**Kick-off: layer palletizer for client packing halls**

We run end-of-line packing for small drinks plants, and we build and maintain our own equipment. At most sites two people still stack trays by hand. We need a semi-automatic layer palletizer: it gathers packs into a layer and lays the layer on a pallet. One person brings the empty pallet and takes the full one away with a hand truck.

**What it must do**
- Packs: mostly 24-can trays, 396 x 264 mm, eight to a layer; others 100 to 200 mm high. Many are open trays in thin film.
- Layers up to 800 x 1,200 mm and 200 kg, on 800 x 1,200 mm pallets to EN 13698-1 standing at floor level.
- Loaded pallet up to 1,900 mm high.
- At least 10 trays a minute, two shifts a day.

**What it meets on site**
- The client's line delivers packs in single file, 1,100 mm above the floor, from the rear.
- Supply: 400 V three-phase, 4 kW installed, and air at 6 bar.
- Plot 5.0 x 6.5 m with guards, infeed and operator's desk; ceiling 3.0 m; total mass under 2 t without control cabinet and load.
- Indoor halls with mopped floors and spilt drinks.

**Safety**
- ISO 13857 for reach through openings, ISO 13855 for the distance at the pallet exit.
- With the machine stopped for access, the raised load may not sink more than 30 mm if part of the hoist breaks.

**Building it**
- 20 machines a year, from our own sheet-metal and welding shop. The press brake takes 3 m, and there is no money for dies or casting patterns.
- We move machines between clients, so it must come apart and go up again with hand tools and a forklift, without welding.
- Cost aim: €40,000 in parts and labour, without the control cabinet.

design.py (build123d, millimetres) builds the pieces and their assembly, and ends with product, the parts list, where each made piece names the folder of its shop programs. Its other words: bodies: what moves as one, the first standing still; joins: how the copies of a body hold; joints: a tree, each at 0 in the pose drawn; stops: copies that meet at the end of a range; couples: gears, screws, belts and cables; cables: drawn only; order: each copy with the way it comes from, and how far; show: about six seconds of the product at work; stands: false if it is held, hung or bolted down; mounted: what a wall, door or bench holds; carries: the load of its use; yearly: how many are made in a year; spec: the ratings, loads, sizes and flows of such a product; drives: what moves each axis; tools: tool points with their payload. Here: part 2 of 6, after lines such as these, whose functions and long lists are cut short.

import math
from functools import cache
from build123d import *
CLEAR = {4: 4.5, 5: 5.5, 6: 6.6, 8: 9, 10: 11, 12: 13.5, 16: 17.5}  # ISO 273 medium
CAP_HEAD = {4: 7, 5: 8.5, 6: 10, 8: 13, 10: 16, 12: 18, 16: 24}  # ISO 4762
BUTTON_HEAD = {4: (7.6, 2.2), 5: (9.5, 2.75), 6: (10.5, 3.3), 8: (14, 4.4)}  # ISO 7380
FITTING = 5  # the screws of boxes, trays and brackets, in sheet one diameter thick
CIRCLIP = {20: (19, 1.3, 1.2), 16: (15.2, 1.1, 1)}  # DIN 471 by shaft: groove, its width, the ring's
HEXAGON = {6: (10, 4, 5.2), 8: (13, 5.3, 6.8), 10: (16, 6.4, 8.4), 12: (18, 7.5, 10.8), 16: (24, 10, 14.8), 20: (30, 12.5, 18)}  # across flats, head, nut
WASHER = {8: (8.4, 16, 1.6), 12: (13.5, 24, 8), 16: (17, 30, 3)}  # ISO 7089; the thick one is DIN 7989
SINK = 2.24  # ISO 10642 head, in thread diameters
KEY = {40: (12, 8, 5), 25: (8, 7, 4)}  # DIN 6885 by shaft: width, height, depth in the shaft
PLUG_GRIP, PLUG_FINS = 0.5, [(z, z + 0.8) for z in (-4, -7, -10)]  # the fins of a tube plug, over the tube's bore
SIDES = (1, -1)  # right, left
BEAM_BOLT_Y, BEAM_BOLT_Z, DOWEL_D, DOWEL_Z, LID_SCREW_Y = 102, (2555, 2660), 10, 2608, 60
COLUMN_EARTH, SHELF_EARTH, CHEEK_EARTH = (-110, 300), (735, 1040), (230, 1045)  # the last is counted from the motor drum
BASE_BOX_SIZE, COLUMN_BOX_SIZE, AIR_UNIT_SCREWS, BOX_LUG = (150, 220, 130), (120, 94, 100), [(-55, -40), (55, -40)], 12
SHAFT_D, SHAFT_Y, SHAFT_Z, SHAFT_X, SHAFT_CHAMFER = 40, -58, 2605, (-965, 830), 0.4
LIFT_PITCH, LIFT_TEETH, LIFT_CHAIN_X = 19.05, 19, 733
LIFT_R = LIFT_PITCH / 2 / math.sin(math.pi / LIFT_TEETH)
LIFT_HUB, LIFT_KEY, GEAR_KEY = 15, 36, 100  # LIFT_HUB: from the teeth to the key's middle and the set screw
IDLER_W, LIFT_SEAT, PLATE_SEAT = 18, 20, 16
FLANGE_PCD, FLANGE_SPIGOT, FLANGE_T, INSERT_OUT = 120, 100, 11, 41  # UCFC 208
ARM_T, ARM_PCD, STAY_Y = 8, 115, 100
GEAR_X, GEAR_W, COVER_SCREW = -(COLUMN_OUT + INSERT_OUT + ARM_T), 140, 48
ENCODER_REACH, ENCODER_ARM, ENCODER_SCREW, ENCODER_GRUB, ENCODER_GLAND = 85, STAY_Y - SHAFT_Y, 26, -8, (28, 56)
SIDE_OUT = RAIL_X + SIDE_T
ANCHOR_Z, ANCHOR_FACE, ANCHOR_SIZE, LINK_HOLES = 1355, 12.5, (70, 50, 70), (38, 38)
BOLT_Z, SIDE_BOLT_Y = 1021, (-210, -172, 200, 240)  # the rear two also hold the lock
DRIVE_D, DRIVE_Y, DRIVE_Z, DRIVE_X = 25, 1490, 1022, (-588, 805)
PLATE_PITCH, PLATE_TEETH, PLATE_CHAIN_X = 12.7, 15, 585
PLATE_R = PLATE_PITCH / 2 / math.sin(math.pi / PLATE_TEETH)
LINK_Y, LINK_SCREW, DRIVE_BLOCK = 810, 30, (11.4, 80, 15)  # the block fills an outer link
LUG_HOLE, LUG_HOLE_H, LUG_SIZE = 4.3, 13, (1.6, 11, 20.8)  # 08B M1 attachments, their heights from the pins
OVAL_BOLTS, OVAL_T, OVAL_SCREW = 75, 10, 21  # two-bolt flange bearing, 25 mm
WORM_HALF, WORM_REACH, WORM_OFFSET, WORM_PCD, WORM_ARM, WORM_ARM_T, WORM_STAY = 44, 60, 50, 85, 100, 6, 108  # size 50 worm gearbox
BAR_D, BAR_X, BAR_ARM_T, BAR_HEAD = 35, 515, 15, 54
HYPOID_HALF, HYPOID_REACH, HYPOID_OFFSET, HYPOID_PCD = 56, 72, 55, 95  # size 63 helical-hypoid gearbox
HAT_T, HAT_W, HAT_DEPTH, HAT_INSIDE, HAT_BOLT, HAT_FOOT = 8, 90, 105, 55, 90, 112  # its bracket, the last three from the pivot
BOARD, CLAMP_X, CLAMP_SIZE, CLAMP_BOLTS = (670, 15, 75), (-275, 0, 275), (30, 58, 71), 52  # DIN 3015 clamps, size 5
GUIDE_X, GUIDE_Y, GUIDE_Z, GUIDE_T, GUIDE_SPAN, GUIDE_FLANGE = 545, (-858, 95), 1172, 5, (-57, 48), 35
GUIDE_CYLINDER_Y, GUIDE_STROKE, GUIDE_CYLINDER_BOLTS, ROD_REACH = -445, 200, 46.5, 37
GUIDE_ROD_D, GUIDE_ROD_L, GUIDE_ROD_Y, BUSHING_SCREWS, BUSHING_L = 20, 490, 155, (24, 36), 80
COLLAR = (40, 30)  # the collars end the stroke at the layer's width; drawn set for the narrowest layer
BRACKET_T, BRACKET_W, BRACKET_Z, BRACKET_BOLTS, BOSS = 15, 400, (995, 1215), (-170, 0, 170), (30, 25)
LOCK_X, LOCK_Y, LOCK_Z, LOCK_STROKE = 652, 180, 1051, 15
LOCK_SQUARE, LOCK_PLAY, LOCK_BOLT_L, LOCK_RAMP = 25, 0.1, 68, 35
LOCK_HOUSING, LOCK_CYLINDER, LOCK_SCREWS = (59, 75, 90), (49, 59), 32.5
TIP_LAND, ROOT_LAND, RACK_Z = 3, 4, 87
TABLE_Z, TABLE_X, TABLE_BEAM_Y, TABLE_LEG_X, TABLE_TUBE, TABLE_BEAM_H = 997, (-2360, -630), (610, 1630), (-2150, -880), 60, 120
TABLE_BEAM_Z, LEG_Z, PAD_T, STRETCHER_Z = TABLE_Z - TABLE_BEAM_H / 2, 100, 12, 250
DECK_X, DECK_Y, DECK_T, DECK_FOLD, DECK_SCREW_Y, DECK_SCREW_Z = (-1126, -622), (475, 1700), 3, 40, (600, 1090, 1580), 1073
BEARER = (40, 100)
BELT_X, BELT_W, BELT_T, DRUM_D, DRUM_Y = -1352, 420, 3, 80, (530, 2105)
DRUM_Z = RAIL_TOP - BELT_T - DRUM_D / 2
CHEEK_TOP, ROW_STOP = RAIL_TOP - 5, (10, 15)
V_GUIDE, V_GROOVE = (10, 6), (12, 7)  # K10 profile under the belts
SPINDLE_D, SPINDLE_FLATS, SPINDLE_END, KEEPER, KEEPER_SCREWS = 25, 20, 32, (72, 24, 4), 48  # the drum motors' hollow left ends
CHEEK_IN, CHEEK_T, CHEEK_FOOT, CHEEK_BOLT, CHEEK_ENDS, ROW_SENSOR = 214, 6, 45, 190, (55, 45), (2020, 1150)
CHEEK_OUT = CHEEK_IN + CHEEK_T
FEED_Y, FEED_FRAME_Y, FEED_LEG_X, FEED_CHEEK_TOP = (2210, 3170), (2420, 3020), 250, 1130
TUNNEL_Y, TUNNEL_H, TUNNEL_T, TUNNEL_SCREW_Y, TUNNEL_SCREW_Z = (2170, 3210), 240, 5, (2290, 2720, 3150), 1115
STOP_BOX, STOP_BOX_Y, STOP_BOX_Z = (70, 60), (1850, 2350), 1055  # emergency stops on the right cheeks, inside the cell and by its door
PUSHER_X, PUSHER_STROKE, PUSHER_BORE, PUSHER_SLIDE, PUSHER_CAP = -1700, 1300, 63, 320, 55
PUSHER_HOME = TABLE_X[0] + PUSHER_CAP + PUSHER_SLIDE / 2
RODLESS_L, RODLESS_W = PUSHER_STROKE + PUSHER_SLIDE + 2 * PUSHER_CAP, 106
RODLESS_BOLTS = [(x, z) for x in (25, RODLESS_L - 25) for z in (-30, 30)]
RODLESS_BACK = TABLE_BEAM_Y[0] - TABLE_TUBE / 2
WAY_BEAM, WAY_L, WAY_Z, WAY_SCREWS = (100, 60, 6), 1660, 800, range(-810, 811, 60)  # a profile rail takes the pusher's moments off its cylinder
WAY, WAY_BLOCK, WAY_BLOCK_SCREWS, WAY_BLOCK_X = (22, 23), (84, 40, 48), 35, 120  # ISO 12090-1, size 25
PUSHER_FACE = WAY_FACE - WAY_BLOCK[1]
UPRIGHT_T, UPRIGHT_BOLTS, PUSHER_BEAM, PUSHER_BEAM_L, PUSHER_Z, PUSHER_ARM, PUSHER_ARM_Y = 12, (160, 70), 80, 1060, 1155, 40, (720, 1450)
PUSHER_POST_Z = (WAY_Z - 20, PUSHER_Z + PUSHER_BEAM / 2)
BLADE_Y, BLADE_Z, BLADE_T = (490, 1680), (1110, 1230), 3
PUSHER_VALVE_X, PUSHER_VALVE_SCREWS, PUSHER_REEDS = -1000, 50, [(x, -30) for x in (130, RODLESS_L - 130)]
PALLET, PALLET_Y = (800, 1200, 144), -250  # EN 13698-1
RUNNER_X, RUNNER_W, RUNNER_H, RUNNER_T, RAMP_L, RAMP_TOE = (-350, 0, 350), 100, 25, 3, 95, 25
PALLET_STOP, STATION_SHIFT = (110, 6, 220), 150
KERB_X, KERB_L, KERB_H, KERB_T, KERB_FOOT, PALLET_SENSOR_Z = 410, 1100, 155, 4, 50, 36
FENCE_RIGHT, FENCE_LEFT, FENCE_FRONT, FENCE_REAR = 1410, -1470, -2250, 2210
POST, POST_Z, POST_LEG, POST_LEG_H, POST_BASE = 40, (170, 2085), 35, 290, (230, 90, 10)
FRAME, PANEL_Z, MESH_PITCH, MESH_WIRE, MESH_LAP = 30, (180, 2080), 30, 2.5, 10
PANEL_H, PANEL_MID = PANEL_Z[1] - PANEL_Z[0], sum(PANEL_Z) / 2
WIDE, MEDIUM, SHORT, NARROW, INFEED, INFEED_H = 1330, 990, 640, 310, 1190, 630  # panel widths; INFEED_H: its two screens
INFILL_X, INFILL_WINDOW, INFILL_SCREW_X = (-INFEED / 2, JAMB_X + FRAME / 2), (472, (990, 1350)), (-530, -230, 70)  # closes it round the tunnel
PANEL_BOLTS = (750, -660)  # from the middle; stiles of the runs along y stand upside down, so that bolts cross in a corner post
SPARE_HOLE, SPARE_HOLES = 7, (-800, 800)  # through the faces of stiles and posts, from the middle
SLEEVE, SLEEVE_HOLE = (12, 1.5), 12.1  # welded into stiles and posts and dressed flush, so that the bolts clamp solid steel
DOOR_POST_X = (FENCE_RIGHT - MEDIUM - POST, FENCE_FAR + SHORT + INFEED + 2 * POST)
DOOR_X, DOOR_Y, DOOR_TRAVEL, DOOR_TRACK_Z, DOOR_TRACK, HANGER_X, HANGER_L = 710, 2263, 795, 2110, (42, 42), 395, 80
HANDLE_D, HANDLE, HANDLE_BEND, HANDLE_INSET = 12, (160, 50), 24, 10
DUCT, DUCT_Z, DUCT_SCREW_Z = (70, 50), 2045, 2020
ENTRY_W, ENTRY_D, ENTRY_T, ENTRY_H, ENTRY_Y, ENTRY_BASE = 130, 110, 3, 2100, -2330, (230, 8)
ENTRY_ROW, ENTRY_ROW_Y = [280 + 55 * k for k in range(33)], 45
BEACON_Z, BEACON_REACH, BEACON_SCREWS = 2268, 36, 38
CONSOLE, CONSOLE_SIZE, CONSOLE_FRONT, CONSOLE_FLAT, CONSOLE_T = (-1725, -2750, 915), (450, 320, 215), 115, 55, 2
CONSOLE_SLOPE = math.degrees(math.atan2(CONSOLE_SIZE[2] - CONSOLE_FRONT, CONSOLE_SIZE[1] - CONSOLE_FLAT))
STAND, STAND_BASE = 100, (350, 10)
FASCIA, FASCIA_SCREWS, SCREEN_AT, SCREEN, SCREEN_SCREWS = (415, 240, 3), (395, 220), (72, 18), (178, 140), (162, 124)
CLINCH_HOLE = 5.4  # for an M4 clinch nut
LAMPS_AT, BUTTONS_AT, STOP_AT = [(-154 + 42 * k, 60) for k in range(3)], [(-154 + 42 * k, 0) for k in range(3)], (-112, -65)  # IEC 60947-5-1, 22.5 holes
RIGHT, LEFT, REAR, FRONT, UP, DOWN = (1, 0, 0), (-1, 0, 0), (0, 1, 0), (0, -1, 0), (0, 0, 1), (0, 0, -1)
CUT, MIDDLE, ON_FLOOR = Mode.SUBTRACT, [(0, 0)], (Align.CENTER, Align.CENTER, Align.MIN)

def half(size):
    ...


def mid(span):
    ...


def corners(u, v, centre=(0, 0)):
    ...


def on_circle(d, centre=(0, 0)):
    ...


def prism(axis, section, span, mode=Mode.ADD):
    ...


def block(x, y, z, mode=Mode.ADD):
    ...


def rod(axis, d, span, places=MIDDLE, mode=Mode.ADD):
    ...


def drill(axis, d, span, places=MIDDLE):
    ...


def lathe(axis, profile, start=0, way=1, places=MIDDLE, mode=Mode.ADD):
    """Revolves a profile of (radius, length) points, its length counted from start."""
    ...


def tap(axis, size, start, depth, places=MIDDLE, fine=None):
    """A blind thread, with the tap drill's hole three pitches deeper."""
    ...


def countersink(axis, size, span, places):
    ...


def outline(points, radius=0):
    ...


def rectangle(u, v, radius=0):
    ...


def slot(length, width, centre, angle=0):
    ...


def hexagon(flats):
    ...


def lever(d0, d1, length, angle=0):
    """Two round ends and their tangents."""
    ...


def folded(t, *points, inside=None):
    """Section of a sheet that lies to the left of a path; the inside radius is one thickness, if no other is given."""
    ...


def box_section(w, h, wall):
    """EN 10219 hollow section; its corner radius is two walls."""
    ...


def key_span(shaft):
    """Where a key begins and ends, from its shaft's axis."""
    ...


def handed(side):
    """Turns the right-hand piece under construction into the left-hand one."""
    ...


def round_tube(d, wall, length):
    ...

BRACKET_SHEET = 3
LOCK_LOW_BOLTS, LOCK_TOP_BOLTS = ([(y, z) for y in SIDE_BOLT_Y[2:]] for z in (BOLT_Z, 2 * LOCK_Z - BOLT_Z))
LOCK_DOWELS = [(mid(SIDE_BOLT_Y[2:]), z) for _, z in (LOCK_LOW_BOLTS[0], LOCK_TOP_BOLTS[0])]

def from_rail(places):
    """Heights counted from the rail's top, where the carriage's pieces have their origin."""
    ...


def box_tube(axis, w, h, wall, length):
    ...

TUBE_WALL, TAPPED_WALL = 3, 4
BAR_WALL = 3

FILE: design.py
@cache
def make_bar_motor_bracket():  # origin on the side plate, on the pivot
    web = HAT_DEPTH - HAT_T
    with BuildPart() as bracket:
        prism("y", folded(HAT_T, (0, HAT_FOOT), (0, HAT_INSIDE), (web, HAT_INSIDE), (web, -HAT_INSIDE), (0, -HAT_INSIDE), (0, -HAT_FOOT), inside=1.5 * HAT_T), half(HAT_W))
        ends = bracket.edges().filter_by(Axis.X).group_by(Axis.Z)
        fillet(ends[0] + ends[-1], 20)
        drill("x", CLEAR[12], (0, HAT_T), [(0, z) for z in half(2 * HAT_BOLT)])
        drill("x", 50, (web, HAT_DEPTH))
        drill("x", CLEAR[8], (web, HAT_DEPTH), on_circle(HYPOID_PCD))
    return bracket.part


BOARD_SCREWS = [(x, z) for x in CLAMP_X for z in half(CLAMP_BOLTS)]


@cache
def make_board():
    with BuildPart() as board:
        block(half(BOARD[0]), (0, BOARD[1]), half(BOARD[2]))
        drill("y", 6, (0, BOARD[1]), BOARD_SCREWS)
    return board.part


# ---- Side guides; origin on the cylinder's axis ----
GUIDE_RODS = [(y, 0) for y in half(2 * GUIDE_ROD_Y)]
BUSHING_HOLES = [hole for at in GUIDE_RODS for hole in corners(*BUSHING_SCREWS, at)]


@cache
def make_side_guide(side=1):
    front, rear = (y - GUIDE_CYLINDER_Y for y in GUIDE_Y)
    with BuildPart() as guide:
        prism("y", folded(GUIDE_T, (GUIDE_FLANGE, GUIDE_SPAN[1]), (0, GUIDE_SPAN[1]), (0, GUIDE_SPAN[0])), (front + 3 * GUIDE_T, rear))
        prism("z", folded(GUIDE_T, (0, front + 4 * GUIDE_T), (0, front), (GUIDE_FLANGE, front)), (GUIDE_SPAN[0], GUIDE_SPAN[1] - 3 * GUIDE_T))
        countersink("x", 5, (0, GUIDE_T), GUIDE_RODS)
        handed(side)
    return guide.part


@cache
def make_rod_boss():
    with BuildPart() as boss:
        rod("z", BOSS[0], (0, BOSS[1]))
        drill("z", 16, (0, BOSS[1]))  # M16 x 1.5, the ISO 15552 rod end
    return boss.part


@cache
def make_guide_rod():
    with BuildPart() as piece:
        rod("z", GUIDE_ROD_D, (0, GUIDE_ROD_L))
        chamfer(piece.edges().filter_by(GeomType.CIRCLE), 1)
        tap("z", 5, 0, 14)
    return piece.part


@cache
def make_guide_bracket():
    through, (low, top) = half(BRACKET_T), (z - GUIDE_Z for z in BRACKET_Z)
    with BuildPart() as bracket:
        prism("x", rectangle(half(BRACKET_W), (low, top), 15), through)
        drill("x", 40.5, through)
        drill("x", CLEAR[8], through, corners(GUIDE_CYLINDER_BOLTS, GUIDE_CYLINDER_BOLTS))
        drill("x", GUIDE_ROD_D + 2, through, GUIDE_RODS)
        drill("x", 5, through, BUSHING_HOLES)
        drill("x", CLEAR[12], through, [(y, BOLT_Z - GUIDE_Z) for y in BRACKET_BOLTS])
    return bracket.part


# ---- Safety locks; origin at the tip of the withdrawn bolt, on its axis ----
LOCK_WALL, LOCK_BOLT_W = SIDE_OUT - LOCK_X, LOCK_SQUARE - LOCK_PLAY


@cache
def make_lock_housing():
    x, local = (LOCK_WALL, LOCK_WALL + LOCK_HOUSING[0]), lambda places: [(y - LOCK_Y, z - LOCK_Z) for y, z in places]
    with BuildPart() as housing:
        block(x, (0, LOCK_HOUSING[1]), half(LOCK_HOUSING[2]))
        block(half(LOCK_SQUARE), (0, LOCK_HOUSING[1]), half(LOCK_SQUARE), CUT)
        drill("x", CLEAR[12], x, local(LOCK_LOW_BOLTS + LOCK_TOP_BOLTS))
        drill("x", DOWEL_D, x, local(LOCK_DOWELS))
        drill("x", 4, (0, x[1]), [(LOCK_BOLT_L, 0)])  # vents the room behind the bolt
        tap("y", 5, LOCK_HOUSING[1], -14, corners(LOCK_SCREWS, LOCK_SCREWS))
    return housing.part


@cache
def make_lock_bolt():  # its flat underside lands on a tooth; its ramp lets the carriage rise
    low, top = half(LOCK_BOLT_W)
    heel = (LOCK_BOLT_W - TIP_LAND) * math.tan(math.radians(LOCK_RAMP))
    with BuildPart() as bolt:
        prism("x", outline([(0, low), (LOCK_BOLT_L, low), (LOCK_BOLT_L, top), (heel, top), (0, low + TIP_LAND)]), half(LOCK_BOLT_W))
        tap("y", 8, LOCK_BOLT_L, -17)
    return bolt.part


# ---- Table, belt and pusher ----
BELT_BOLT_X = [BELT_X + x for x in half(2 * CHEEK_BOLT)]
LEG_L = TABLE_Z - TABLE_BEAM_H - LEG_Z


@cache
def make_table_beam():  # origin at its left end
    with BuildPart() as beam:
        prism("x", box_section(TABLE_TUBE, TABLE_BEAM_H, TAPPED_WALL), (0, TABLE_X[1] - TABLE_X[0]))
        for axis, size, places, face in (("y", 10, RODLESS_BOLTS, -TABLE_TUBE / 2), ("z", 6, [(x - TABLE_X[0], 0) for x in BELT_BOLT_X], TABLE_BEAM_H / 2)):
            drill(axis, CLEAR[size], (0, face), places)
            drill(axis, CAP_HEAD[size] + 3, (0, -face), places)  # lets the screw's head in
        drill("y", 4, (TABLE_TUBE / 2 - TAPPED_WALL, TABLE_TUBE / 2), [(PUSHER_VALVE_X - TABLE_X[0] + x, 0) for x in half(PUSHER_VALVE_SCREWS)])
    return beam.part


@cache
def make_feed_beam():
    places = [(x, 0) for x in half(2 * CHEEK_BOLT)]
    with BuildPart() as beam:
        prism("x", box_section(TABLE_TUBE, TABLE_BEAM_H, TAPPED_WALL), half(2 * FEED_LEG_X + TABLE_TUBE + 20))
        drill("z", CLEAR[6], (0, TABLE_BEAM_H / 2), places)
        drill("z", CAP_HEAD[6] + 3, (-TABLE_BEAM_H / 2, 0), places)  # lets the screw's head in
    return beam.part


@cache
def make_way_beam():
    with BuildPart() as beam:
        prism("x", box_section(*WAY_BEAM), half(WAY_L))
        drill("y", 6, (-WAY_BEAM[0] / 2, 0), [(x, 0) for x in WAY_SCREWS])
    return beam.part


@cache
def make_table_leg():
    return box_tube("z", TABLE_TUBE, TABLE_TUBE, TUBE_WALL, LEG_L)


@cache
def make_table_tie():
    return box_tube("y", TABLE_TUBE, TABLE_TUBE, TUBE_WALL, TABLE_BEAM_Y[1] - TABLE_BEAM_Y[0] - TABLE_TUBE)


@cache
def make_table_stretcher():
    return box_tube("x", TABLE_TUBE, TABLE_TUBE, TUBE_WALL, TABLE_LEG_X[1] - TABLE_LEG_X[0] - TABLE_TUBE)


@cache
def make_leg_pad():
    with BuildPart() as pad:
        prism("z", rectangle(half(TABLE_TUBE + 12), half(TABLE_TUBE + 12), 8), (-PAD_T, 0))
        drill("z", 16, (-PAD_T, 0))
    return pad.part


@cache
def make_bearer():
    with BuildPart() as bearer:
        prism("y", box_section(*BEARER, TAPPED_WALL), half(DECK_Y[1] - DECK_Y[0] - 10))
        drill("x", 4, half(BEARER[0]), [(y - sum(DECK_Y) / 2, DECK_SCREW_Z - TABLE_Z - BEARER[1] / 2) for y in DECK_SCREW_Y])
    return bearer.part


@cache
def make_deck():
    left, right = half(DECK_X[1] - DECK_X[0])
    with BuildPart() as deck:
        prism("y", folded(DECK_T, (right, -DECK_FOLD), (right, 0), (left, 0), (left, -DECK_FOLD), inside=DECK_T + 1), half(DECK_Y[1] - DECK_Y[0]))
        drill("x", CLEAR[4], (left, right), from_rail([(y - sum(DECK_Y) / 2, DECK_SCREW_Z) for y in DECK_SCREW_Y]))
    return deck.part


BELT_UNITS = [(DRUM_Y, TABLE_BEAM_Y, CHEEK_TOP), (FEED_Y, FEED_FRAME_Y, FEED_CHEEK_TOP)]  # row belt and feed belt: drums, supports, cheeks' top
KEEPER_Z = DRUM_Z + (SPINDLE_D + KEEPER[1]) / 2
KEEPER_HOLES = [[(drums[0] + y, KEEPER_Z) for y in half(KEEPER_SCREWS)] for drums, _, _ in BELT_UNITS]
STOP_BOX_SCREWS = [[(middle + y, STOP_BOX_Z) for y in half(STOP_BOX[0] + 2 * BOX_LUG)] for middle in STOP_BOX_Y]
CHEEK_EARTHS = [(drums[0] + CHEEK_EARTH[0], CHEEK_EARTH[1]) for drums, _, _ in BELT_UNITS]
TUNNEL_SCREWS = [(y, TUNNEL_SCREW_Z) for y in TUNNEL_SCREW_Y]


@cache
def make_belt_cheek(side=1, unit=0):  # origin on the table frame, under the belt's middle
    (motor, tail), supports, top = BELT_UNITS[unit]
    web, top, axis = (CHEEK_IN, CHEEK_OUT), top - TABLE_Z, DRUM_Z - TABLE_Z
    local = lambda places: [(y, z - TABLE_Z) for y, z in places]
    with BuildPart() as cheek:
        section = folded(CHEEK_T, (CHEEK_OUT - CHEEK_FOOT, 0), (CHEEK_OUT, 0), (CHEEK_OUT, top), inside=2 * CHEEK_T)
        prism("y", section, (motor - CHEEK_ENDS[0], tail + CHEEK_ENDS[1]))
        prism("x", slot(40, CLEAR[8], (tail, axis)), web, CUT)
        drill("z", 6, (0, CHEEK_T), [(CHEEK_BOLT, y) for y in supports])
        if side > 0:
            drill("x", CLEAR[8], web, [(motor, axis)])
            drill("x", FITTING, web, local(STOP_BOX_SCREWS[unit]))
        else:
            block(web, [motor + y for y in half(SPINDLE_FLATS + 0.3)], (axis - SPINDLE_D / 2, top), CUT)  # the spindle's flats drop in
            drill("x", 6, web, local(KEEPER_HOLES[unit]))
            drill("x", FITTING, web, local([CHEEK_EARTHS[unit]]))
        if unit:
            drill("x", FITTING, web, local(TUNNEL_SCREWS))
        elif side < 0:
            block(web, (ROW_SENSOR[0] - 20, ROW_SENSOR[0] + 20), (top, ROW_SENSOR[1] + 20 - TABLE_Z))
            drill("x", 12, web, local([ROW_SENSOR]))
        handed(side)
    return cheek.part


@cache
def make_keeper():  # shuts the slot over a drum motor's spindle
    with BuildPart() as keeper:
        prism("z", rectangle(half(KEEPER[0]), half(KEEPER[1]), 4), (0, KEEPER[2]))
        drill("z", CLEAR[6], (0, KEEPER[2]), [(x, 0) for x in half(KEEPER_SCREWS)])
    return keeper.part


@cache
def make_tunnel():  # origin on the belt, in the middle of its length
    out, top = CHEEK_OUT + TUNNEL_T, TUNNEL_H + TUNNEL_T
    with BuildPart() as tunnel:
        prism("y", folded(TUNNEL_T, (out, 0), (out, top), (-out, top), (-out, 0), inside=2 * TUNNEL_T), half(TUNNEL_Y[1] - TUNNEL_Y[0]))
        drill("x", CLEAR[6], (-out, out), from_rail([(y - mid(TUNNEL_Y), z) for y, z in TUNNEL_SCREWS]))
    return tunnel.part


@cache
def make_row_stop():  # the cartons line up against it
    with BuildPart() as stop:
        Box(2 * CHEEK_OUT, *ROW_STOP, align=ON_FLOOR)
    return stop.part


BED_T, BED_W, BED_FOLD, BED_GAP, BED_TIE = 2, CHEEK_IN - V_GROOVE[0] / 2, 30, 65, (30, 10)  # BED_GAP: from each drum's axis


@cache
def make_belt_bed(unit=0):  # one of two, with the belt's guide between them
    (motor, tail), (left, right) = BELT_UNITS[unit][0], half(BED_W)
    with BuildPart() as bed:
        prism("y", folded(BED_T, (right, -BED_FOLD), (right, 0), (left, 0), (left, -BED_FOLD)), half(tail - motor - 2 * BED_GAP))
    return bed.part


@cache
def make_bed_tie():
    with BuildPart() as tie:
        Box(2 * CHEEK_IN, *BED_TIE)
    return tie.part


WAY_BLOCKS = [(x, WAY_Z - TABLE_BEAM_Z) for x in half(2 * WAY_BLOCK_X)]
WAY_BLOCK_HOLES = [hole for at in WAY_BLOCKS for hole in corners(WAY_BLOCK_SCREWS, WAY_BLOCK_SCREWS, at)]


@cache
def make_pusher_upright():
    top, way = PUSHER_Z + PUSHER_BEAM / 2 + 10 - TABLE_BEAM_Z, WAY_Z - TABLE_BEAM_Z
    right = [(WAY_BLOCK_X + 35, way - 35), (WAY_BLOCK_X + 35, way + 35), (105, 55), (55, top)]
    with BuildPart() as upright:
        prism("y", outline(right + [(-x, z) for x, z in right[::-1]], 10), (-UPRIGHT_T, 0))
        drill("y", CLEAR[10], (-UPRIGHT_T, 0), corners(*UPRIGHT_BOLTS))
        drill("y", CLEAR[6], (-UPRIGHT_T, 0), WAY_BLOCK_HOLES)
    return upright.part


@cache
def make_pusher_post():  # boxes the upright against twisting
    return box_tube("z", PUSHER_BEAM, PUSHER_BEAM, TUBE_WALL, PUSHER_POST_Z[1] - PUSHER_POST_Z[0])


@cache
def make_pusher_beam():
    return box_tube("y", PUSHER_BEAM, PUSHER_BEAM, TUBE_WALL, PUSHER_BEAM_L)


PUSHER_ARM_X = (PUSHER_HOME + PUSHER_BEAM / 2, PUSHER_X - BLADE_T)


@cache
def make_pusher_arm():
    return box_tube("x", PUSHER_ARM, PUSHER_ARM, TUBE_WALL, PUSHER_ARM_X[1] - PUSHER_ARM_X[0])


@cache
def make_pusher_blade():
    low, top = half(BLADE_Z[1] - BLADE_Z[0])
    with BuildPart() as blade:
        prism("y", folded(BLADE_T, (-25, low), (0, low), (0, top), (-25, top)), half(BLADE_Y[1] - BLADE_Y[0]))
    return blade.part


# ---- Pallet station ----
@cache
def make_runner():
    left, right = half(RUNNER_W)
    with BuildPart() as runner:
        prism("y", folded(RUNNER_T, (right, 0), (right, RUNNER_H), (left, RUNNER_H), (left, 0)), half(PALLET[1]))
    return runner.part


@cache
def make_ramp():
    with BuildPart() as ramp:
        prism("x", folded(RUNNER_T, (-RAMP_L - RAMP_TOE, 0), (-RAMP_L, 0), (0, RUNNER_H - RUNNER_T)), half(RUNNER_W - 4 * RUNNER_T))
    return ramp.part


@cache
def make_pallet_stop():  # its foot anchors the runner, clear of the pallet
    size, t, foot = PALLET_STOP
    with BuildPart() as stop:
        prism("x", folded(t, (0, size), (0, 0), (foot, 0)), half(size))
        fillet(stop.edges().filter_by(Axis.Y).group_by(Axis.Z)[-1], 6)
        for x in half(size - 40):
            prism("z", slot(STATION_SHIFT + 12, 12, (x, foot - 20 - STATION_SHIFT / 2), 90), (0, t), CUT)  # for M10 floor anchors
    return stop.part


@cache
def make_pallet_guide():
    with BuildPart() as guide:
        prism("y", folded(KERB_T, (0, KERB_H), (0, 0), (KERB_FOOT, 0)), half(KERB_L))
        fillet(guide.edges().filter_by(Axis.X).group_by(Axis.Z)[-1], 15)
        drill("z", 12, (0, KERB_T), [(30, y) for y in (*half(KERB_L - 80), 0)])  # for M10 floor anchors
        drill("x", 12, (0, KERB_T), [(0, PALLET_SENSOR_Z)])
    return guide.part


# ---- Guards ----
POST_WALL, FRAME_WALL = 2, 1.5
LEG_SLACK = (POST - POST_LEG) / 2 - POST_WALL


@cache
def make_post():
    with BuildPart() as post:
        prism("z", box_section(POST, POST, POST_WALL), POST_Z)
        drill("x", SLEEVE_HOLE, half(POST), [(0, PANEL_MID + z) for z in PANEL_BOLTS])
        drill("y", SLEEVE_HOLE, half(POST), [(0, PANEL_MID - z) for z in PANEL_BOLTS])
        for axis in "xy":
            drill(axis, SPARE_HOLE, half(POST), [(0, PANEL_MID + z) for z in SPARE_HOLES])
        drill("x", 3.8, (POST / 2 - POST_WALL, POST / 2), [(0, DUCT_SCREW_Z)])  # pilot for a tapping screw
    return post.part


@cache
def make_post_leg():
    return box_tube("z", POST_LEG, POST_LEG, TUBE_WALL, POST_LEG_H)


@cache
def make_post_base():
    with BuildPart() as base:
        prism("z", rectangle(half(POST_BASE[0]), half(POST_BASE[1]), 5), (0, POST_BASE[2]))
        drill("z", 12, (0, POST_BASE[2]), [(x, 0) for x in (*half(POST_BASE[0] - 50), 0)])  # two for M10 floor anchors; the middle one drains the zinc
    return base.part


@cache
def make_sleeve(length):
    return round_tube(*SLEEVE, length)


def mitred_tube(length, holes=(), d=0):
    """One side of a panel's frame, along x, its long face on top."""
    with BuildPart() as tube:
        prism("x", box_section(FRAME, FRAME, FRAME_WALL), half(length))
        end = length / 2
        prism("y", outline([(end + FRAME / 2, FRAME), (-end - FRAME / 2, FRAME), (1.5 * FRAME - end, -FRAME), (end - 1.5 * FRAME, -FRAME)]), half(2 * FRAME), Mode.INTERSECT)
        if holes:
            drill("z", d, half(FRAME), [(x, 0) for x in holes])
    return tube.part


@cache
def make_stile():
    with BuildPart() as stile:
        add(mitred_tube(PANEL_H, PANEL_BOLTS, SLEEVE_HOLE))
        drill("y", SPARE_HOLE, half(FRAME), [(x, 0) for x in SPARE_HOLES])
    return stile.part


@cache
def make_panel_rail(width):
    return mitred_tube(width)


@cache
def make_door_rail():
    return mitred_tube(MEDIUM, half(2 * HANGER_X), CLEAR[10])


@cache
def make_mullion():
    return box_tube("z", FRAME, FRAME, FRAME_WALL, PANEL_H - 2 * FRAME)


@cache
def make_transom():
    with BuildPart() as transom:
        prism("x", box_section(FRAME, FRAME, FRAME_WALL), half(INFEED - 2 * FRAME))
        drill("y", 3.8, (-FRAME / 2, 0), [(x, 0) for x in INFILL_SCREW_X])  # pilots for tapping screws
    return transom.part


INFEED_GAP, INFEED_X = PANEL_H - 2 * INFEED_H, DOOR_POST_X[1] - (POST + INFEED) / 2
INFILL_SCREWS = [(x, z) for x in INFILL_SCREW_X for z in half(INFEED_GAP + FRAME)]


@cache
def make_jamb():
    return box_tube("z", FRAME, FRAME, FRAME_WALL, INFEED_GAP)


@cache
def make_infill():  # origin in the middle of the infeed panel, on its inner face
    (width, heights), through = INFILL_WINDOW, (-TUNNEL_T, 0)
    with BuildPart() as infill:
        prism("y", rectangle(INFILL_X, half(INFEED_GAP + 2 * FRAME), 10), through)
        prism("y", rectangle([BELT_X - INFEED_X + x for x in half(width)], [z - PANEL_MID for z in heights], 10), through, CUT)
        drill("y", CLEAR[6], through, INFILL_SCREWS)
    return infill.part


@cache
def make_door_handle():
    (low, top), reach = half(HANDLE[0]), HANDLE[1]
    with BuildPart() as handle:
        with BuildLine():
            FilletPolyline((0, 0, low), (0, reach, low), (0, reach, top), (0, 0, top), radius=HANDLE_BEND)
        with BuildSketch(Plane((0, 0, low), z_dir=REAR)):
            Circle(HANDLE_D / 2)
        sweep()
    return handle.part


TRACK_BRACKET_T, TRACK_REACH = 5, DOOR_Y - FENCE_REAR - POST / 2


@cache
def make_track_bracket():  # origin on the post's rear face, at the track's top
    with BuildPart() as bracket:
        prism("x", folded(TRACK_BRACKET_T, (TRACK_REACH + 22, TRACK_BRACKET_T), (0, TRACK_BRACKET_T), (0, -160)), half(30))
        drill("z", CLEAR[6], (0, TRACK_BRACKET_T), [(0, TRACK_REACH)])
    return bracket.part


@cache
def make_entrance_post():  # origin on the floor, in the middle of its front face
    left, right = half(ENTRY_W)
    with BuildPart() as post:
        prism("z", folded(ENTRY_T, (left, ENTRY_D), (left, 0), (right, 0), (right, ENTRY_D)), (ENTRY_BASE[1], ENTRY_H))
        drill("y", 7, (0, ENTRY_T), [(0, z) for z in ENTRY_ROW])
        drill("x", 7, (left, right), [(ENTRY_ROW_Y, z) for z in ENTRY_ROW])
        drill("x", CLEAR[8], (left, right), [(FENCE_FRONT - ENTRY_Y, PANEL_MID + z) for z in PANEL_BOLTS])
        drill("y", 35, (0, ENTRY_T), [(0, 145)])
        drill("x", 35, (left, right), [(ENTRY_D / 2, 190)])
    return post.part


@cache
def make_entrance_base():
    with BuildPart() as base:
        prism("z", rectangle(half(ENTRY_BASE[0]), half(ENTRY_BASE[0]), 5), (0, ENTRY_BASE[1]))
        drill("z", 12, (0, ENTRY_BASE[1]), corners(ENTRY_BASE[0] - 40, ENTRY_BASE[0] - 40))  # for M10 floor anchors
    return base.part


@cache
def make_beacon_bracket():  # origin at the top, on the post's inside
    with BuildPart() as bracket:
        prism("y", folded(BRACKET_SHEET, (2 * BEACON_REACH, 0), (0, 0), (0, ENTRY_ROW[-2] - 15 - BEACON_Z)), half(60))
        drill("x", CLEAR[6], (0, BRACKET_SHEET), [(0, z - BEACON_Z) for z in ENTRY_ROW[-2:]])
        drill("z", 16, (-BRACKET_SHEET, 0), [(BEACON_REACH, 0)])
        drill("z", CLEAR[4], (-BRACKET_SHEET, 0), [(BEACON_REACH, y) for y in half(BEACON_SCREWS)])
    return bracket.part


# ---- Console; origin under the middle of the desk ----
DESK_PATH = [(CONSOLE_SIZE[1] / 2, 0), (CONSOLE_SIZE[1] / 2, CONSOLE_SIZE[2]), (CONSOLE_SIZE[1] / 2 - CONSOLE_FLAT, CONSOLE_SIZE[2]),
             (-CONSOLE_SIZE[1] / 2, CONSOLE_FRONT), (-CONSOLE_SIZE[1] / 2, 0)]
DESK_FACE = Pos(0, -CONSOLE_FLAT / 2, (CONSOLE_SIZE[2] + CONSOLE_FRONT) / 2) * Rot(CONSOLE_SLOPE, 0, 0)


@cache
def make_console_hood():
    with BuildPart() as hood:
        prism("x", folded(CONSOLE_T, *DESK_PATH), half(CONSOLE_SIZE[0]))
        with BuildSketch(Plane(DESK_FACE)):
            RectangleRounded(FASCIA[0] - 45, FASCIA[1] - 40, 8)
            with GridLocations(*FASCIA_SCREWS, 2, 2):
                Circle(CLINCH_HOLE / 2)
        extrude(amount=-CONSOLE_T, mode=CUT)
    return hood.part


@cache
def make_console_side():
    with BuildPart() as side:
        with BuildSketch(Plane.YZ) as sketch:
            Polygon(*DESK_PATH, align=None)
            fillet(sketch.vertices().filter_by_position(Axis.Y, CONSOLE_FRONT, CONSOLE_SIZE[2]), 2 * CONSOLE_T)
        extrude(amount=CONSOLE_T / 2, both=True)
    return side.part


CONSOLE_FLOOR_T, TERMINALS, TERMINALS_Y, TERMINAL_SCREWS = 4, (140, 30, 35), 110, 156  # terminal strip


@cache
def make_console_floor():
    with BuildPart() as floor:
        Box(CONSOLE_SIZE[0], CONSOLE_SIZE[1] - 2 * CONSOLE_T, CONSOLE_FLOOR_T, align=ON_FLOOR)
        Hole(30)
        drill("z", 4, (0, CONSOLE_FLOOR_T), [(x, TERMINALS_Y) for x in half(TERMINAL_SCREWS)])
    return floor.part


STAND_CABLE_Z = 50


@cache
def make_console_stand():
    with BuildPart() as stand:
        prism("z", box_section(STAND, STAND, TUBE_WALL), (STAND_BASE[1], CONSOLE[2]))
        drill("y", 20, (0, STAND), [(0, STAND_CABLE_Z)])  # M20 x 1.5 for the cable gland
    return stand.part


@cache
def make_console_base():
    with BuildPart() as base:
        prism("z", rectangle(half(STAND_BASE[0]), half(STAND_BASE[0]), 20), (0, STAND_BASE[1]))
        drill("z", 12, (0, STAND_BASE[1]), corners(STAND_BASE[0] - 60, STAND_BASE[0] - 60))
    return base.part


@cache
def make_fascia():
    through = (0, FASCIA[2])
    with BuildPart() as fascia:
        prism("z", rectangle(half(FASCIA[0]), half(FASCIA[1]), 5), through)
        prism("z", rectangle(*([c + s for s in half(size - 30)] for c, size in zip(SCREEN_AT, SCREEN)), 3), through, CUT)
        drill("z", 22.5, through, [*LAMPS_AT, *BUTTONS_AT, STOP_AT])
        drill("z", CLEAR[4], through, corners(*FASCIA_SCREWS) + corners(*SCREEN_SCREWS, SCREEN_AT))
    return fascia.part

# ---- Fasteners ----
@cache
def make_screw(standard, d, length):
    tip = min(0.12 * d, 0.6)
    shank = [(0, -length), (d / 2 - tip, -length), (d / 2, tip - length)]
    with BuildPart() as screw:
        if standard == "ISO4762":
            r, top = CAP_HEAD[d] / 2, d
            lathe("z", [*shank, (d / 2, 0), (r, 0), (r, 0.9 * d), (r - 0.1 * d, d), (0, d)])
        elif standard == "ISO7380":
            r, top = BUTTON_HEAD[d][0] / 2, BUTTON_HEAD[d][1]
            lathe("z", [*shank, (d / 2, 0), (r, 0), (r, 0.15 * top), (0.8 * r, 0.6 * top), (0.42 * r, top), (0, top)])
        elif standard == "ISO10642":
            top = 0
            lathe("z", [*shank, (d / 2, d / 2 * (1 - SINK)), (SINK * d / 2, 0), (0, 0)])
        else:
            top = 0
            lathe("z", [*shank, (d / 2, 0), (0, 0)])
        if standard == "ISO4017":
            prism("z", hexagon(HEXAGON[d][0]), (0, HEXAGON[d][1]))
        else:
            prism("z", hexagon(0.75 * d if standard == "ISO4762" else 0.5 * d), (top - 0.4 * d, top), CUT)
    return screw.part


@cache
def make_tapping_screw():  # 4.8 x 13
    with BuildPart() as screw:
        lathe("z", [(0, -13), (0.5, -13), (2.4, -9.2), (2.4, 0), (4.55, 0), (4.55, 2.3), (3, 4), (0, 4)])
        for u, v in ((4.4, 1), (1, 4.4)):
            block(half(u), half(v), (2, 4), CUT)
    return screw.part


@cache
def make_clinch_nut():  # M4
    with BuildPart() as nut:
        lathe("z", [(2, -0.9), (CLINCH_HOLE / 2, -0.9), (CLINCH_HOLE / 2, 0), (3.95, 0), (3.95, 2), (2, 2)])
    return nut.part


@cache
def make_circlip(shaft):
    groove, _, t = CIRCLIP[shaft]
    with BuildPart() as ring:
        rod("z", groove + 5, (0, t))
        rod("z", 4.5, (0, t), [(groove / 2 + 2, y) for y in half(6)])
        drill("z", groove, (0, t))
        drill("z", 2, (0, t), [(groove / 2 + 2, y) for y in half(6)])
        block((0, shaft), half(1.5), (0, t), CUT)
    return ring.part


EARTH_LUG_T, EARTH_LUG_L = 2, 20


@cache
def make_earth_lug():
    with BuildPart() as lug:
        prism("z", lever(11, 5, 9), (0, EARTH_LUG_T))
        block((8, EARTH_LUG_L), half(5), (0, 5.5))
        drill("z", CLEAR[FITTING], (0, EARTH_LUG_T))
    return lug.part


@cache
def make_nut(d, height=None):
    with BuildPart() as nut:
        prism("z", hexagon(HEXAGON[d][0]), (0, height or HEXAGON[d][2]))
        Hole(d / 2)
    return nut.part


@cache
def make_lock_nut(d):
    flats, _, height = HEXAGON[d]
    with BuildPart() as nut:
        prism("z", hexagon(flats), (0, height))
        lathe("z", [(0, 0), (0.47 * flats, 0), (0.4 * flats, 0.3 * d), (0, 0.3 * d)], height)
        Hole(d / 2)
    return nut.part


@cache
def make_washer(d):
    bore, outside, thickness = WASHER[d]
    return round_tube(outside, (outside - bore) / 2, thickness)


@cache
def make_dowel(d, length):
    with BuildPart() as dowel:
        Cylinder((d + 0.012) / 2, length, align=ON_FLOOR)  # m6
        chamfer(dowel.edges().filter_by(GeomType.CIRCLE), d / 10)
    return dowel.part


@cache
def make_spring_pin(d, length):  # ISO 8752: half a millimetre over its hole when free, drawn squeezed almost to size
    with BuildPart() as pin:
        rod("z", d + 0.04, (0, length))
        chamfer(pin.edges().filter_by(GeomType.CIRCLE), 0.6)
        drill("z", d - 3, (0, length))
        block((0, d), half(0.5), (0, length), CUT)
    return pin.part


@cache
def make_key(shaft, length):
    with BuildPart() as key:
        prism("z", slot(length, KEY[shaft][0], (0, 0)), (0, KEY[shaft][1]))
    return key.part


# ---- Rollers, bearings, sprockets and chains ----
@cache
def make_roller(d, width, stud, length, eccentric=None):
    with BuildPart() as roller:
        collar = 0.35 * d
        lathe("z", [(0, -length), (stud / 2, -length), (stud / 2, 0), (collar, 0), (collar, 1), (d / 2 - 0.5, 1), (d / 2, 1.5), (d / 2, width + 0.5),
                    (d / 2 - 0.5, width + 1), (0, width + 1)])
        if eccentric:
            rod("z", eccentric[0], (-eccentric[1], 0))
        prism("z", hexagon(stud / 2), (width - 4, width + 1), CUT)
    return roller.part


@cache
def make_buffer(d, height, stud, length):
    with BuildPart() as buffer:
        lathe("z", [(0, -length), (stud / 2, -length), (stud / 2, 0), (d / 2, 0), (d / 2, height - 2), (d / 2 - 2, height), (0, height)])
    return buffer.part


def race(r, span, ball, play=0.0):
    """A bearing's inner ring with its row of balls, or with play the room for them."""
    (a, b), (c, d) = span, ball
    return [(0, a), (r + play, a), (r + play, c - play), (r + 4 + play, c - play), (r + 4 + play, d + play), (r + play, d + play), (r + play, b), (0, b)]


RACE_PLAY, FLANGE_GRUB = 0.03, 33


@cache
def make_flange_bearing():  # UCFC 208
    with BuildPart() as housing:
        lathe("z", [(0, -10), (FLANGE_SPIGOT / 2, -10), (FLANGE_SPIGOT / 2, 0), (72.5, 0), (72.5, FLANGE_T), (50, FLANGE_T), (46, 26), (0, 26)])
        lathe("z", race(26.5, (-10, 26), (4, 18), RACE_PLAY), mode=CUT)
        drill("z", 14, (0, FLANGE_T), on_circle(FLANGE_PCD))
    return housing.part


@cache
def make_flange_insert():
    with BuildPart() as insert:
        lathe("z", race(26.5, (-8, INSERT_OUT), (4, 18)))
        Hole(SHAFT_D / 2)
        drill("y", 8, (0, 30), [(0, FLANGE_GRUB)])
    return insert.part


@cache
def make_oval_bearing():  # UFL 005
    with BuildPart() as housing:
        for angle in (0, 180):
            prism("z", lever(58, 20, OVAL_BOLTS / 2, angle), (0, OVAL_T))
        rod("z", 52, (OVAL_T, 16))
        lathe("z", race(17, (0, 16), (4, 12), RACE_PLAY), mode=CUT)
        drill("z", CLEAR[8], (0, OVAL_T), [(x, 0) for x in half(OVAL_BOLTS)])
    return housing.part


@cache
def make_oval_insert():
    with BuildPart() as insert:
        lathe("z", race(17, (1, 26), (4, 12)))
        Hole(DRIVE_D / 2)
        drill("y", 5, (0, 20), [(0, OVAL_SCREW)])
    return insert.part


LIFT_WHEEL, PLATE_WHEEL = (LIFT_R, LIFT_TEETH, 12.07, 11), (PLATE_R, PLATE_TEETH, 8.51, 7.2)  # pitch radius, teeth, roller, tooth width


def toothed_rim(r, teeth, roller, width):
    """A tooth stands in line with the keyway, so that the two wheels of a shaft are in phase whichever way they face."""
    with BuildSketch() as rim:
        Circle(r + 0.38 * roller)
        with PolarLocations(r, teeth, 90 + 180 / teeth):
            Circle(0.51 * roller, mode=CUT)
            Polygon((-0.25 * roller, -0.43 * roller), (roller, -1.1 * roller), (roller, 1.1 * roller), (-0.25 * roller, 0.43 * roller), align=None, mode=CUT)
    prism("x", rim.sketch, half(width))


def hub_bore(shaft, span):
    drill("x", shaft, span)
    block(span, half(KEY[shaft][0]), (0, key_span(shaft)[1] + 0.3), CUT)


LIFT_SPROCKET, PLATE_SPROCKET = (SHAFT_D, 75, 35, 8), (DRIVE_D, 45, 28, 6)  # bore, hub, length, set screw over the key


@cache
def make_sprocket(wheel, shaft, hub, length, grub):
    span = (wheel[3] / 2 - length, wheel[3] / 2)
    with BuildPart() as sprocket:
        toothed_rim(*wheel)
        rod("x", hub, span)
        hub_bore(shaft, span)
        drill("z", grub, (0, hub), [(-LIFT_HUB, 0)])
    return sprocket.part


@cache
def make_idler(wheel, seat):
    with BuildPart() as idler:
        toothed_rim(*wheel)
        rod("x", 2.6 * seat, half(IDLER_W - 6))
        lathe("x", race(seat / 2 + 4, half(IDLER_W), (-3, 3), RACE_PLAY), mode=CUT)
    return idler.part


@cache
def make_idler_ring(seat):
    with BuildPart() as ring:
        lathe("x", race(seat / 2 + 4, half(IDLER_W), (-3, 3)))
        drill("x", seat, half(IDLER_W))
    return ring.part


LIFT_LINK, PLATE_LINK = (22.4, 16), (17, 11.8)  # over the pins, plate height


@cache
def make_chain(wheel, span, link, angle):  # its links are drawn as a band
    r, _, roller, tooth = wheel
    loop = lambda radius: slot(span + 2 * radius, 2 * radius, (0, 0), angle)
    with BuildPart() as chain:
        prism("x", loop(r + link[1] / 2), half(link[0]))
        prism("x", loop(r - link[1] / 2), half(link[0]), CUT)
        prism("x", loop(r + 0.38 * roller + 0.05), half(tooth + 0.1), CUT)
    return chain.part


LINK_WING = 3


@cache
def make_lift_link():  # two K1 outer links and the inner link between them, drawn as one
    with BuildPart() as link:
        block(half(26), (-10, ANCHOR_FACE), half(3 * LIFT_PITCH))
        block(half(LINK_HOLES[0] + 16), (ANCHOR_FACE - LINK_WING, ANCHOR_FACE), half(3 * LIFT_PITCH))
        block(half(LIFT_LINK[0] + 0.08), half(LIFT_LINK[1] + 0.08), half(4 * LIFT_PITCH), CUT)
        drill("y", CLEAR[6], (0, ANCHOR_FACE), corners(*LINK_HOLES))
    return link.part


@cache
def make_plate_link():  # two M1 outer links and the inner link between them, drawn as one over the chain's band
    (t, width, height), (pins, plates) = LUG_SIZE, PLATE_LINK
    with BuildPart() as link:
        block(half(pins + 2), half(3 * PLATE_PITCH + plates), (-plates / 2, plates / 2 + 1))
        block(half(pins + 0.08), half(5 * PLATE_PITCH), half(plates + 0.08), CUT)
        for y in half(2 * PLATE_PITCH):
            prism("x", rectangle((y - width / 2, y + width / 2), (plates / 2 + 0.5, height), 1), half(DRIVE_BLOCK[0] + 2 * t))
        block(half(DRIVE_BLOCK[0]), half(5 * PLATE_PITCH), (plates / 2 + 1, height), CUT)
        drill("x", LUG_HOLE, half(pins), [(y, LUG_HOLE_H) for y in half(2 * PLATE_PITCH)])
    return link.part


@cache
def make_clamp_half():
    width, depth, height = CLAMP_SIZE
    with BuildPart() as clamp:
        prism("y", rectangle(half(width), half(height), 6), (0.5, depth / 2))
        drill("x", BAR_D, half(width))
        drill("y", CLEAR[6], (0, depth), [(0, z) for z in half(CLAMP_BOLTS)])
    return clamp.part


@cache
def make_tube_plug():  # its three thin fins bend as it is pushed in
    bore = BAR_D - 2 * BAR_WALL
    with BuildPart() as plug:
        lathe("z", [(0, 0), (BAR_D / 2, 0), (BAR_D / 2 - 2, 3), (0, 3)])
        rod("z", bore - 4, (-12, 0))
        for fin in PLUG_FINS:
            rod("z", bore + PLUG_GRIP, fin)
        drill("z", bore - 7, (-12, 1.5))
    return plug.part


# ---- Gearmotors ----
def motor_body(d, start, finned, cowl, way, centre):
    """An IEC motor along z: flange, finned frame and fan cowl."""
    r, end = d / 2, finned + cowl
    lathe("z", [(0, 0), (r - 4, 0), (r - 4, 14), (r - 12, 14), (r - 12, finned), (r, finned), (r, end - 22), (r - 4, end - 8), (r - 16, end), (0, end)], start, way, [centre])
    with Locations([(*centre, start + way * (finned + 14) / 2)]), PolarLocations(r - 8, 24, 7.5):
        Box(12, 4, finned - 14)
    with Locations([(*centre, start + way * end)]), GridLocations(d / 9, 0, 5, 1):
        Box(d / 16, d / 2, 6, mode=CUT)


LIFT_TERMINALS, LIFT_GLAND, LIFT_SPARE_GLAND, LIFT_COWL_SEAM = (-385, -250), (4, -112, -325), 35, -430


@cache
def make_lift_gearmotor():  # origin on the output's axis, at the face toward the column
    middle = -GEAR_W / 2
    with BuildPart() as case:
        with BuildSketch(Plane.YZ.offset(-8)) as side:
            Polygon((-88, 72), (-20, 84), (72, 72), (80, -40), (62, -135), (-88, -135), align=None)
            fillet(side.vertices(), 22)
        extrude(amount=16 - GEAR_W)
        fillet(case.edges().filter_by(Plane.YZ), 5)
        lathe("x", [(0, 0), (68, 0), (72, 10), (72, GEAR_W - 12), (58, GEAR_W), (0, GEAR_W)], 0, -1)
        for z in (50, -105):
            block((12 - GEAR_W, -12), (-96, -80), (z - 16, z + 16))
            drill("y", 10, (-96, -82), [(middle + x, z) for x in half(90)])
        for x in (*half(GEAR_W - 36), *half(36)):
            block((middle + x - 6, middle + x + 6), (-92, -80), (-100, 50))  # ribs between the two pads
        rod("z", 14, (70, 96), [(middle, -20)])  # breather
        lathe("z", [(0, -10), (66, -10), (66, 6), (52, 10), (52, 34), (60, 40), (0, 40)], -135, -1, [(middle, 0)])
        motor_body(178, -175, 225, 120, -1, (middle, 0))
        lathe("z", [(87.5, -1.5), (90, -1.5), (90, 1.5), (87.5, 1.5)], LIFT_COWL_SEAM, places=[(middle, 0)], mode=CUT)
        rod("z", 14, (-175, -167), on_circle(146, (middle, 0)))  # the heads of the motor's flange bolts
        prism("y", rectangle((middle - 42, middle + 62), LIFT_TERMINALS, 10), (-140, -70))
        prism("y", rectangle((middle - 45, middle + 65), (LIFT_TERMINALS[0] - 3, LIFT_TERMINALS[1] + 3), 12), (-150, -140))
        block((middle - 40, middle + 40), (-90, -70), (-240, -200))  # rating plate
        rod("x", 24, (middle + 62, LIFT_GLAND[0]), [(LIFT_GLAND[1], LIFT_GLAND[2] + z) for z in (0, LIFT_SPARE_GLAND)])
        rod("y", 9, (-152, -150), corners(88, 118, (middle + 10, mid(LIFT_TERMINALS))))  # the lid's screws
        lathe("x", race(27.5, (-GEAR_W, 0), (20 - GEAR_W, -20), RACE_PLAY), mode=CUT)
        tap("x", 8, 0, -16, on_circle(ARM_PCD))
        tap("x", 6, -GEAR_W, 12, [(0, z) for z in half(2 * COVER_SCREW)])
    return case.part


@cache
def make_lift_output():
    span = (-GEAR_W - 2, ARM_T)
    with BuildPart() as output:
        lathe("x", race(27.5, span, (20 - GEAR_W, -20)))
        hub_bore(SHAFT_D, span)
    return output.part


@cache
def make_shaft_cover():
    with BuildPart() as cover:
        lathe("z", [(38, 0), (56, 0), (56, 3), (41, 3), (39, 36), (35, 40), (0, 40), (0, 38), (34, 38), (37, 35)])
        drill("z", CLEAR[6], (0, 3), [(0, y) for y in half(2 * COVER_SCREW)])
    return cover.part


WORM_BOX, HYPOID_BOX = (WORM_HALF, WORM_REACH, WORM_OFFSET, WORM_PCD), (HYPOID_HALF, HYPOID_REACH, HYPOID_OFFSET, HYPOID_PCD)
MOTOR_GLAND, GEAR_TAP = (100, 45), 14  # the gland beside the motor's axis, and above the gearbox


@cache
def make_angle_gearmotor(face, reach, offset, pcd):  # origin in the middle of the output
    gland = reach + MOTOR_GLAND[1]
    with BuildPart() as case:
        prism("x", rectangle((-reach, offset + 34), half(2 * reach), 12), half(2 * face - 10))
        rod("x", pcd + 19, half(2 * face))
        rod("z", 70, (-reach - 6, reach + 20), [(0, offset)])
        motor_body(140, reach + 20, 140, 115, 1, (0, offset))
        prism("x", rectangle([offset + y for y in half(92)], (gland + 20, gland + 112), 8), (55, 118))
        rod("z", 20, (gland, gland + 20), [(MOTOR_GLAND[0], offset)])
        lathe("x", race(20, half(2 * face), (-25, 25), RACE_PLAY), mode=CUT)
        for way in SIDES:
            tap("x", 8, way * face, -way * GEAR_TAP, on_circle(pcd))
    return case.part


@cache
def make_hollow_output(face):
    span = half(2 * face + 4)
    with BuildPart() as output:
        lathe("x", race(20, span, (-25, 25)))
        hub_bore(DRIVE_D, span)
    return output.part


@cache
def make_encoder():
    with BuildPart() as body:
        lathe("x", [(0, 0), (36, 0), (36, 40), (32, 46), (0, 46)])
        lathe("x", race(9, (0, 26), (6, 16), RACE_PLAY), mode=CUT)
        rod("y", 16, (30, ENCODER_GLAND[1]), [(ENCODER_GLAND[0], 0)])
        tap("x", 4, 0, 7, [(ENCODER_SCREW, 0)])
    return body.part


@cache
def make_encoder_hub():
    with BuildPart() as hub:
        lathe("x", race(9, (-14, 25), (6, 16)))
        rod("x", 24, (-14, -2))
        drill("x", 12, (-14, 23))
        drill("z", 4, (0, 12), [(ENCODER_GRUB, 0)])
    return hub.part


@cache
def make_drum_spindle(motor=False):
    with BuildPart() as spindle:
        lathe("x", race(10, half(2 * CHEEK_IN), half(2 * CHEEK_IN - 40)))
        for way in SIDES[:1] if motor else SIDES:
            tap("x", 8, way * CHEEK_IN, -way * 16)
        if motor:  # its flats take the torque, and the cable leaves through it
            flats = (-CHEEK_OUT - 2 * KEEPER[2], -CHEEK_IN)
            rod("x", SPINDLE_D, (flats[0], -BELT_W / 2 - 1))
            for way in SIDES:
                block(flats, (way * SPINDLE_FLATS / 2, way * SPINDLE_D), half(SPINDLE_D), CUT)
            rod("x", 18, (-CHEEK_IN - SPINDLE_END, flats[0]))
            drill("x", 10, (-CHEEK_IN - SPINDLE_END, 20 - CHEEK_IN))
    return spindle.part


@cache
def make_drum_shell():
    with BuildPart() as shell:
        rod("x", DRUM_D, half(BELT_W))
        drill("x", DRUM_D, half(V_GROOVE[0]))
        rod("x", DRUM_D - 2 * V_GROOVE[1], half(V_GROOVE[0]))
        lathe("x", race(10, half(BELT_W), half(2 * CHEEK_IN - 40), RACE_PLAY), mode=CUT)
    return shell.part


@cache
def make_belt(unit=0):  # its V-guide is drawn square
    motor, tail = BELT_UNITS[unit][0]
    loop = lambda d: slot(tail - motor + d, d, (0, 0))
    with BuildPart() as belt:
        prism("x", loop(DRUM_D + 2 * BELT_T), half(BELT_W))
        prism("x", loop(DRUM_D), half(BELT_W), CUT)
        prism("x", loop(DRUM_D), half(V_GUIDE[0]))
        prism("x", loop(DRUM_D - 2 * V_GUIDE[1]), half(V_GUIDE[0]), CUT)
    return belt.part


# ---- Pneumatics ----
SLIDE_PLAY, GUIDE_CYLINDER_L, CYLINDER_CAP, PISTON_L = 0.06, 106 + GUIDE_STROKE, 33, 40
GUIDE_PORT_X, FITTING_Z, CYLINDER_NOSE = (18, GUIDE_CYLINDER_L - 18), 52, 28


@cache
def make_guide_cylinder():
    with BuildPart() as barrel:
        prism("x", rectangle(half(61), half(61), 9), (0, GUIDE_CYLINDER_L))
        for turn in range(4):
            prism("x", rectangle(half(6), (27, 33)).rotate(Axis.Z, 90 * turn), (0, GUIDE_CYLINDER_L), CUT)
        for start in (0, GUIDE_CYLINDER_L - CYLINDER_CAP):
            prism("x", rectangle(half(65), half(65), 6), (start, start + CYLINDER_CAP))
        rod("x", 40, (-CYLINDER_NOSE, 0))
        rod("z", 16, (30, FITTING_Z), [(x, 0) for x in GUIDE_PORT_X])
        for x in (50, GUIDE_CYLINDER_L - 75):
            block((x, x + 25), half(6), (27, 39))  # reed switches
        drill("x", 50, (CYLINDER_CAP, GUIDE_CYLINDER_L - CYLINDER_CAP))
        drill("x", 20, (-CYLINDER_NOSE, CYLINDER_CAP))
        tap("x", 8, 0, 16, corners(GUIDE_CYLINDER_BOLTS, GUIDE_CYLINDER_BOLTS))
    return barrel.part


@cache
def make_guide_piston():
    end = GUIDE_CYLINDER_L - CYLINDER_CAP
    with BuildPart() as piston:
        rod("x", 50 - SLIDE_PLAY, (end - PISTON_L, end))
        rod("x", 20 - SLIDE_PLAY, (-ROD_REACH, end))
        rod("x", 16, (-ROD_REACH - 32, -ROD_REACH))
    return piston.part


BUSHING_T = 8


@cache
def make_bushing():  # LMH 20 LUU
    with BuildPart() as bushing:
        rod("x", 54, (0, BUSHING_T))
        block((0, BUSHING_T), half(38), half(54), Mode.INTERSECT)
        rod("x", 32, (0, BUSHING_L))
        drill("x", GUIDE_ROD_D + SLIDE_PLAY, (0, BUSHING_L))
        drill("x", CLEAR[5], (0, BUSHING_T), corners(*BUSHING_SCREWS))
    return bushing.part


COLLAR_SCREWS, COLLAR_SEAT = [(x, 14.5) for x in (7.5, 22.5)], 5


@cache
def make_collar():
    with BuildPart() as collar:
        rod("x", COLLAR[0], (0, COLLAR[1]))
        drill("x", GUIDE_ROD_D, (0, COLLAR[1]))
        block((0, COLLAR[1]), (0, COLLAR[0]), half(2), CUT)
        drill("z", CAP_HEAD[5] + 0.5, (COLLAR_SEAT, COLLAR[0]), COLLAR_SCREWS)
        drill("z", CLEAR[5], (0, COLLAR_SEAT), COLLAR_SCREWS)
        drill("z", 5, (-COLLAR[0], 0), COLLAR_SCREWS)
    return collar.part


LOCK_PORT, LOCK_REED = (10, LOCK_CYLINDER[0] / 2 + 22), (42, LOCK_CYLINDER[0] / 2 + 4)


@cache
def make_lock_cylinder():
    size, length = LOCK_CYLINDER
    with BuildPart() as barrel:
        prism("y", rectangle(half(size), half(size), 5), (0, length))
        lathe("z", [(0, 0), (9, 0), (9, LOCK_PORT[1] - 8), (5, LOCK_PORT[1] - 8), (5, LOCK_PORT[1]), (0, LOCK_PORT[1])], places=[(0, LOCK_PORT[0])])  # quick-exhaust valve
        block(half(6), (LOCK_REED[0] - 12, LOCK_REED[0] + 12), (0, LOCK_REED[1]))  # reed switch
        drill("y", 32, (length - 10 - 16 - LOCK_STROKE, length - 10))
        drill("y", 12, (0, length / 2))
        drill("y", CLEAR[5], (0, length), corners(LOCK_SCREWS, LOCK_SCREWS))
    return barrel.part


LOCK_ROD = LOCK_BOLT_L - LOCK_HOUSING[1]


@cache
def make_lock_piston():
    end = LOCK_CYLINDER[1] - 10
    with BuildPart() as piston:
        rod("y", 32 - SLIDE_PLAY, (end - 16, end))
        rod("y", 12 - SLIDE_PLAY, (LOCK_ROD, end))
        rod("y", 8, (LOCK_ROD - 14, LOCK_ROD))
    return piston.part


@cache
def make_rodless_cylinder():  # origin at its left end, on its mounting face
    with BuildPart() as barrel:
        prism("x", rectangle((-RODLESS_W, 0), half(RODLESS_W), 4), (0, RODLESS_L))
        rod("z", 16, (-RODLESS_W / 2 - 18, 0), [(x, -60) for x in (25, RODLESS_L - 25)])
        drill("x", PUSHER_BORE, (PUSHER_CAP, RODLESS_L - PUSHER_CAP), [(-RODLESS_W / 2, 0)])
        block((PUSHER_CAP, RODLESS_L - PUSHER_CAP), (-RODLESS_W, -RODLESS_W / 2), half(10), CUT)
        for x, y in PUSHER_REEDS:
            block((x - 12, x + 12), (y - 3, y + 3), (-RODLESS_W / 2 - 5, -RODLESS_W / 2))
        tap("y", 10, 0, -22, RODLESS_BOLTS)
    return barrel.part


@cache
def make_rodless_carriage():  # piston and floating driver, drawn as one
    face, span = PUSHER_FACE - RODLESS_BACK, half(PUSHER_SLIDE)
    with BuildPart() as carriage:
        block(span, (face, -RODLESS_W - 1), half(RODLESS_W - 6))
        block(span, (face, -RODLESS_W / 2), half(10 - SLIDE_PLAY))
        rod("x", PUSHER_BORE - SLIDE_PLAY, span, [(-RODLESS_W / 2, 0)])
        tap("y", 10, face, 16, corners(*UPRIGHT_BOLTS))
    return carriage.part


WAY_SEAT = 13  # under the screws' heads


def way_section(play=0.0):
    height, width = WAY
    with BuildSketch() as section:
        add(rectangle((-height - play, 0), half(width + 2 * play)))
        with Locations([(8 - height, z) for z in half(width + 2 * play)]):
            Rectangle(6 - 2 * play, 6, mode=CUT)
    return section.sketch


@cache
def make_way():  # origin on its beam; the balls' grooves are drawn square
    places = [(x, 0) for x in WAY_SCREWS]
    with BuildPart() as way:
        prism("x", way_section(), half(WAY_L))
        drill("y", 7, (-WAY_SEAT, 0), places)
        drill("y", 11, (-WAY[0], -WAY_SEAT), places)
    return way.part
